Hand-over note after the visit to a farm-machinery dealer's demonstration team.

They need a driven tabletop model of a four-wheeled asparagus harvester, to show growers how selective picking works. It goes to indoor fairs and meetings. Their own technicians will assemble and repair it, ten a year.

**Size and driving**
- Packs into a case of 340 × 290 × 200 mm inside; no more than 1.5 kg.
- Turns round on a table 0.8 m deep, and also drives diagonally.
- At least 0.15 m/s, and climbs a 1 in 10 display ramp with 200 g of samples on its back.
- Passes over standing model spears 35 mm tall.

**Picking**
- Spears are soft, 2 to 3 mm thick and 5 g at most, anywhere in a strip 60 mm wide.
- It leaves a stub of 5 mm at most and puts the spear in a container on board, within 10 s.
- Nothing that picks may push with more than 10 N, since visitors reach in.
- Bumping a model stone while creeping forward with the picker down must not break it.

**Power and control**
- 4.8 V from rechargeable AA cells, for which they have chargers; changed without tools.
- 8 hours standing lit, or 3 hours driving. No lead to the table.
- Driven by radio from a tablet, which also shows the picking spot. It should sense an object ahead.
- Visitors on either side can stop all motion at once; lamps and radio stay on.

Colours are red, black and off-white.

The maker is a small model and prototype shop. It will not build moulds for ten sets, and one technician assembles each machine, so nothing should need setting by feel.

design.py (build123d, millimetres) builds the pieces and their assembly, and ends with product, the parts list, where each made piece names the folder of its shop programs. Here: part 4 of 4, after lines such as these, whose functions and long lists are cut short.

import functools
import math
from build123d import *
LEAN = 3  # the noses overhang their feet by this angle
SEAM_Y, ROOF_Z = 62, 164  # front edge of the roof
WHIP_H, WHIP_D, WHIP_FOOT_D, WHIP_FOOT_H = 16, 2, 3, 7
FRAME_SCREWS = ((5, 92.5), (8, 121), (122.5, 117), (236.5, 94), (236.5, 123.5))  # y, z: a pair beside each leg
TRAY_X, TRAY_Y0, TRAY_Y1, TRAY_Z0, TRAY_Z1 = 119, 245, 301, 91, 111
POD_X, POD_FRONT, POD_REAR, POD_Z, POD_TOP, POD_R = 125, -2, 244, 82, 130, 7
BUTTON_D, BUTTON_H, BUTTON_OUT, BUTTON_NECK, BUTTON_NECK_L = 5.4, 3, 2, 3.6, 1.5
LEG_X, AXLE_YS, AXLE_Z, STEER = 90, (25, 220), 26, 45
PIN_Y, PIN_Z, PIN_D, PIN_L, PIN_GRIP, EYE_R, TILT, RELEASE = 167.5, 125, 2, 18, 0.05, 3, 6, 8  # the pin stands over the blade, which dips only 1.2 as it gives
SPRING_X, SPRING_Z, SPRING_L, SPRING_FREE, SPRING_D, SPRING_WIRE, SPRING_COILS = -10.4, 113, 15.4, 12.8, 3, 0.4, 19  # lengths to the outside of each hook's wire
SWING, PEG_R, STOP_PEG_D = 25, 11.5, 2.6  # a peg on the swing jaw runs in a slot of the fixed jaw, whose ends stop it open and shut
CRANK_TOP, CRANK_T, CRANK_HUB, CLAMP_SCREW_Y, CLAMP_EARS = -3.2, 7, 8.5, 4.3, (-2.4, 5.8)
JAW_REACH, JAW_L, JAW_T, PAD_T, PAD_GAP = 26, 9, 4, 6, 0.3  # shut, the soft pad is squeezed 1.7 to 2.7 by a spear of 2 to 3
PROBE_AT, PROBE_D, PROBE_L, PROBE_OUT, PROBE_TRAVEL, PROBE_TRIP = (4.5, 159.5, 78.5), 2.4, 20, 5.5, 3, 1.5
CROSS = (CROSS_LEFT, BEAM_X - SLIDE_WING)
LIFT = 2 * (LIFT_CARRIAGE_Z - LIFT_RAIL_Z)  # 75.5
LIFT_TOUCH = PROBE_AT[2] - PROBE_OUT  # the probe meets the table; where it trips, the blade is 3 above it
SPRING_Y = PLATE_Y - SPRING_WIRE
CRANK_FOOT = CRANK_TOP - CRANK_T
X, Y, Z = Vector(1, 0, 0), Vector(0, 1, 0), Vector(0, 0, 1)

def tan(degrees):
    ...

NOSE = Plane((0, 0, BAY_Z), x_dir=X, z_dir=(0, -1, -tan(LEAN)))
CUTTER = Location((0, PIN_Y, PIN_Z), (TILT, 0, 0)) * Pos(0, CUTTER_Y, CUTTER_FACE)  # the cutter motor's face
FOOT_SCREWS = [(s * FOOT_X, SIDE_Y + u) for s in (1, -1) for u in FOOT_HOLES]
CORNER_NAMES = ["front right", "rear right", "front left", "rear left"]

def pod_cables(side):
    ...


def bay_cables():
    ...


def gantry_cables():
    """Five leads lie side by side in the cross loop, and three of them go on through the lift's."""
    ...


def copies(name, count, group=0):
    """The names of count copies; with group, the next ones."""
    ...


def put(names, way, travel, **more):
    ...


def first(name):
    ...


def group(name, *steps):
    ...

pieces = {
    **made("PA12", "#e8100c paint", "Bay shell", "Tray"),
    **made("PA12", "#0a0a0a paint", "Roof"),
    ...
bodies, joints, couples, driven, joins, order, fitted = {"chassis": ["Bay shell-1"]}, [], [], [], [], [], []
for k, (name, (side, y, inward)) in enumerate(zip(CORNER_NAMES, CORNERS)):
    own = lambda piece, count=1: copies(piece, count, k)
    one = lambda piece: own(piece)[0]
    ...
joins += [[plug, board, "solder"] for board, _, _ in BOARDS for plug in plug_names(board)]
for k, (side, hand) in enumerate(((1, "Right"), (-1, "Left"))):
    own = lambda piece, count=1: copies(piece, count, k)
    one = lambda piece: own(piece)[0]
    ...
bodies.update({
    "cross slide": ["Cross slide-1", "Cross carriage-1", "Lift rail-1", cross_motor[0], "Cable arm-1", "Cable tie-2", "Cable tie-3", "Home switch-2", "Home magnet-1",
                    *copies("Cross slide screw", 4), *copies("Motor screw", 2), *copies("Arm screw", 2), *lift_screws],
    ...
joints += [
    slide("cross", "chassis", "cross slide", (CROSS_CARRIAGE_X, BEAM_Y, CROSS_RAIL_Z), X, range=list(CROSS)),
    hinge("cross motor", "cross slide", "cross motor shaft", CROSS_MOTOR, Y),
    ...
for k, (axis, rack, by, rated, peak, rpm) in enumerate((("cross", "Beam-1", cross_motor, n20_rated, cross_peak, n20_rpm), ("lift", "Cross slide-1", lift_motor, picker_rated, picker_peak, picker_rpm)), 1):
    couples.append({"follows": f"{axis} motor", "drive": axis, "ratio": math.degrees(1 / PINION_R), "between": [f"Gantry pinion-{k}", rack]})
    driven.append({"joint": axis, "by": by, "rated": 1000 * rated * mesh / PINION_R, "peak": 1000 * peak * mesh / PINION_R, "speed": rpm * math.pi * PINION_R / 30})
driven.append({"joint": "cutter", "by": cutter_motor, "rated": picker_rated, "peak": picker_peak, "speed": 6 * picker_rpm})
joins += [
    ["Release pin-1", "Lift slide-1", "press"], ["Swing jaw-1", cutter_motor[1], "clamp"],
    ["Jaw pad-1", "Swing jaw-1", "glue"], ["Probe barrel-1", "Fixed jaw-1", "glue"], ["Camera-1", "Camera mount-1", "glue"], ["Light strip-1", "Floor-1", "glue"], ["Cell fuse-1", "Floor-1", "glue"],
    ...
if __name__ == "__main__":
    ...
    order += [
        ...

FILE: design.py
        group("floor", first("Floor-1"), put("Power switch-1", -Z, 22), put("Light strip-1", -Z, 5), put(copies("Basket magnet", 2), -Z, 5), put("Cell fuse-1", Z, 5),
              put(copies("Standoff", 4), Z, 8), put(copies("Standoff screw", 4), -Z, 8),
              put("@main board", Z, 10), put(copies("Standoff screw", 4, 1), Z, 8), put(["Cell holder-1", *copies("Cell contact", 4)], Z, 10), put(copies("Holder screw", 2), Z, 22),
              put(copies("Holder nut", 2), -Z, 6), put("@gantry", Z, 40), put(copies("Foot screw", len(FOOT_SCREWS)), -Z, 8)),
        group("roof", first("Roof-1"), put(copies("Magnet", 4, 1), -Z, 8)),
        first("Bay shell-1"), *[put(copies("Frame insert", len(FRAME_SCREWS), k), out, 8) for k, out in enumerate((X, -X))],
        put(copies("Floor insert", 6), -Z, 10), put(copies("Tray insert", 2), Y, 8),
        put(copies("Magnet", 4), Z, 8), put("Grille-1", NOSE.z_dir, 6), put("Badge-1", NOSE.z_dir, 6), put("Range sensor-1", -NOSE.z_dir, 8), put(copies("Sensor screw", 2), -NOSE.z_dir, 10),
        put("@floor", -Z, 80), put(copies("Floor screw", 6), -Z, 10),
        *[step for k, (out, hand) in enumerate(((X, "Right"), (-X, "Left"))) for step in (
            put(f"@{hand} pod", out, 20), put(copies("Frame screw", len(FRAME_SCREWS), k), out, 45), put(f"@{hand} cover", out, 60), put(copies("Cover screw", 3, k), -Z, 10))],
        put("Tray-1", Y, 20), put(copies("Tray screw", 2), Y, 14), put("@basket", -Z, 10), put(copies("Cell", 4), Z, 50), put("@roof", Z, 45), put(["Stub antenna-1", *copies("Whip antenna", 2)], Z, 12),
    ]

    steering = lambda *angles: {f"{name} steering": angle for name, angle in zip(CORNER_NAMES, angles)}
    product = {
        "name": "Sprout asparagus harvester, driven tabletop model",
        "yearly": 10,
        "pieces": pieces,
        "bodies": bodies,
        "joins": joins,
        "joints": joints,
        "couples": couples,
        "drives": driven,
        "tools": [{"on": "Fixed jaw-1", "at": list((CUTTER * Pos(0, JAW_L / 2 - JAW_REACH, CRANK_FOOT + CRANK_T / 2)).position), "payload_kg": 0.005}],
        "stops": [
            {"joint": "cross", "at": CROSS[1], "between": ["Cross slide-1", "Side rail-1"]}, {"joint": "cross", "at": CROSS[0], "between": ["Cross carriage-1", "Cross stop screw-1"]},
            *[{"joint": "lift", "at": end, "between": ["Lift carriage-1", "Cross slide-1"]} for end in (0, LIFT)],
            *[{"joint": "release", "at": end, "between": ["Fixed jaw-1", "Picker plate-1"]} for end in (0, RELEASE)],
            *[{"joint": "cutter", "at": end, "between": ["Swing jaw-1", "Fixed jaw-1"]} for end in (-SWING, 0)],
        ],
        "springs": [{"copy": "Release spring-1", "from": ["lift", [SPRING_X, SPRING_Y, SPRING_Z]], "to": ["cutter arm", [SPRING_X, SPRING_Y + SPRING_L, SPRING_Z]]}],
        "rolls": {"along": [0, -1, 0], "wheels": [[f"{name} wheel", f"Tyre-{k}"] for k, name in enumerate(CORNER_NAMES, 1)]},
        # Rails, all from four AA cells (4.8 V, 2.5 Ah, charged outside) through a 2 A resettable fuse at the holder, the power switch, and a reverse diode at main J1:
        #   VL 4.8 V, 0.08 A with the lamps dimmed, through a 0.25 A fuse: both headlights and backlights (pod J6, J7), the pods' logic, and the light strip (main J9).
        #   +3V3 from a regulator on each board, 0.19 A in all, or 0.23 A while the camera runs for picking: ESP32, the pods' ATtinys, seven encoders, camera (J8), range sensor (J10), probe (J7), home switches (J11, J12).
        #   VM 4.8 V, 0.5 A driving and 1.6 A with all at their rated load, through Q1: every drive. The two stop switches (pod J8) lie in series in Q1's gate, so either cuts it.
        #   When both are released, C6 lets VM rise slowly, so that the drives' capacitors don't pull the logic down.
        # Each harness (main J2, J3 to pod J1) carries VM through a 1.1 A fuse of its own, GND, VL, the side's address, SDA, SCL and the stop loop.
        # Pod board: one TB6612 for its two wheel motors (0.32 A stalled, J2, J3), and two servos (J4, J5), each behind a 0.35 A fuse that a stall of 0.8 A trips.
        # Main board: one DRV8833 for the cross and lift motors (J4, J5), and one for the cutter (J6); each bridge limits its current to 0.13 A.
        "cables": pod_cables(1) + pod_cables(-1) + bay_cables() + gantry_cables(),
        "order": order,
        "carries": [{"on": ["Tray-1"], "newtons": 2}],
        "show": [
            {"light": True, "seconds": 0.2},
            {"move": {"roll": 120, "cross": 12, "lift": LIFT_TOUCH, "cutter": -SWING}, "seconds": 2.6},
            {"move": {"lift": LIFT_TOUCH + PROBE_TRIP, "probe": PROBE_TRIP}, "seconds": 0.1},
            {"move": {"cutter": 0}, "seconds": 0.3},
            {"move": {"lift": LIFT_TOUCH, "probe": 0}, "seconds": 0.1},
            {"move": {"lift": 0}, "seconds": 2.6},
            {"move": {"cross": CROSS[1] - 0.5, **steering(STEER, -STEER, STEER, -STEER)}, "seconds": 0.9},
            {"move": {"cutter": -SWING, **steering(-STEER, -STEER, -STEER, -STEER)}, "seconds": 0.5},
            {"move": {"cutter": 0, **steering(0, 0, 0, 0)}, "seconds": 0.4},
        ],
        "spec": {"size": [2 * (POD_X + BUTTON_OUT + BUTTON_H), math.floor(TRAY_Y1 - POD_FRONT + (POD_TOP - POD_Z) * tan(LEAN)), ROOF_Z + WHIP_H], "grams": 1400, "volts": 4.8, "run_hours": 8},
    }
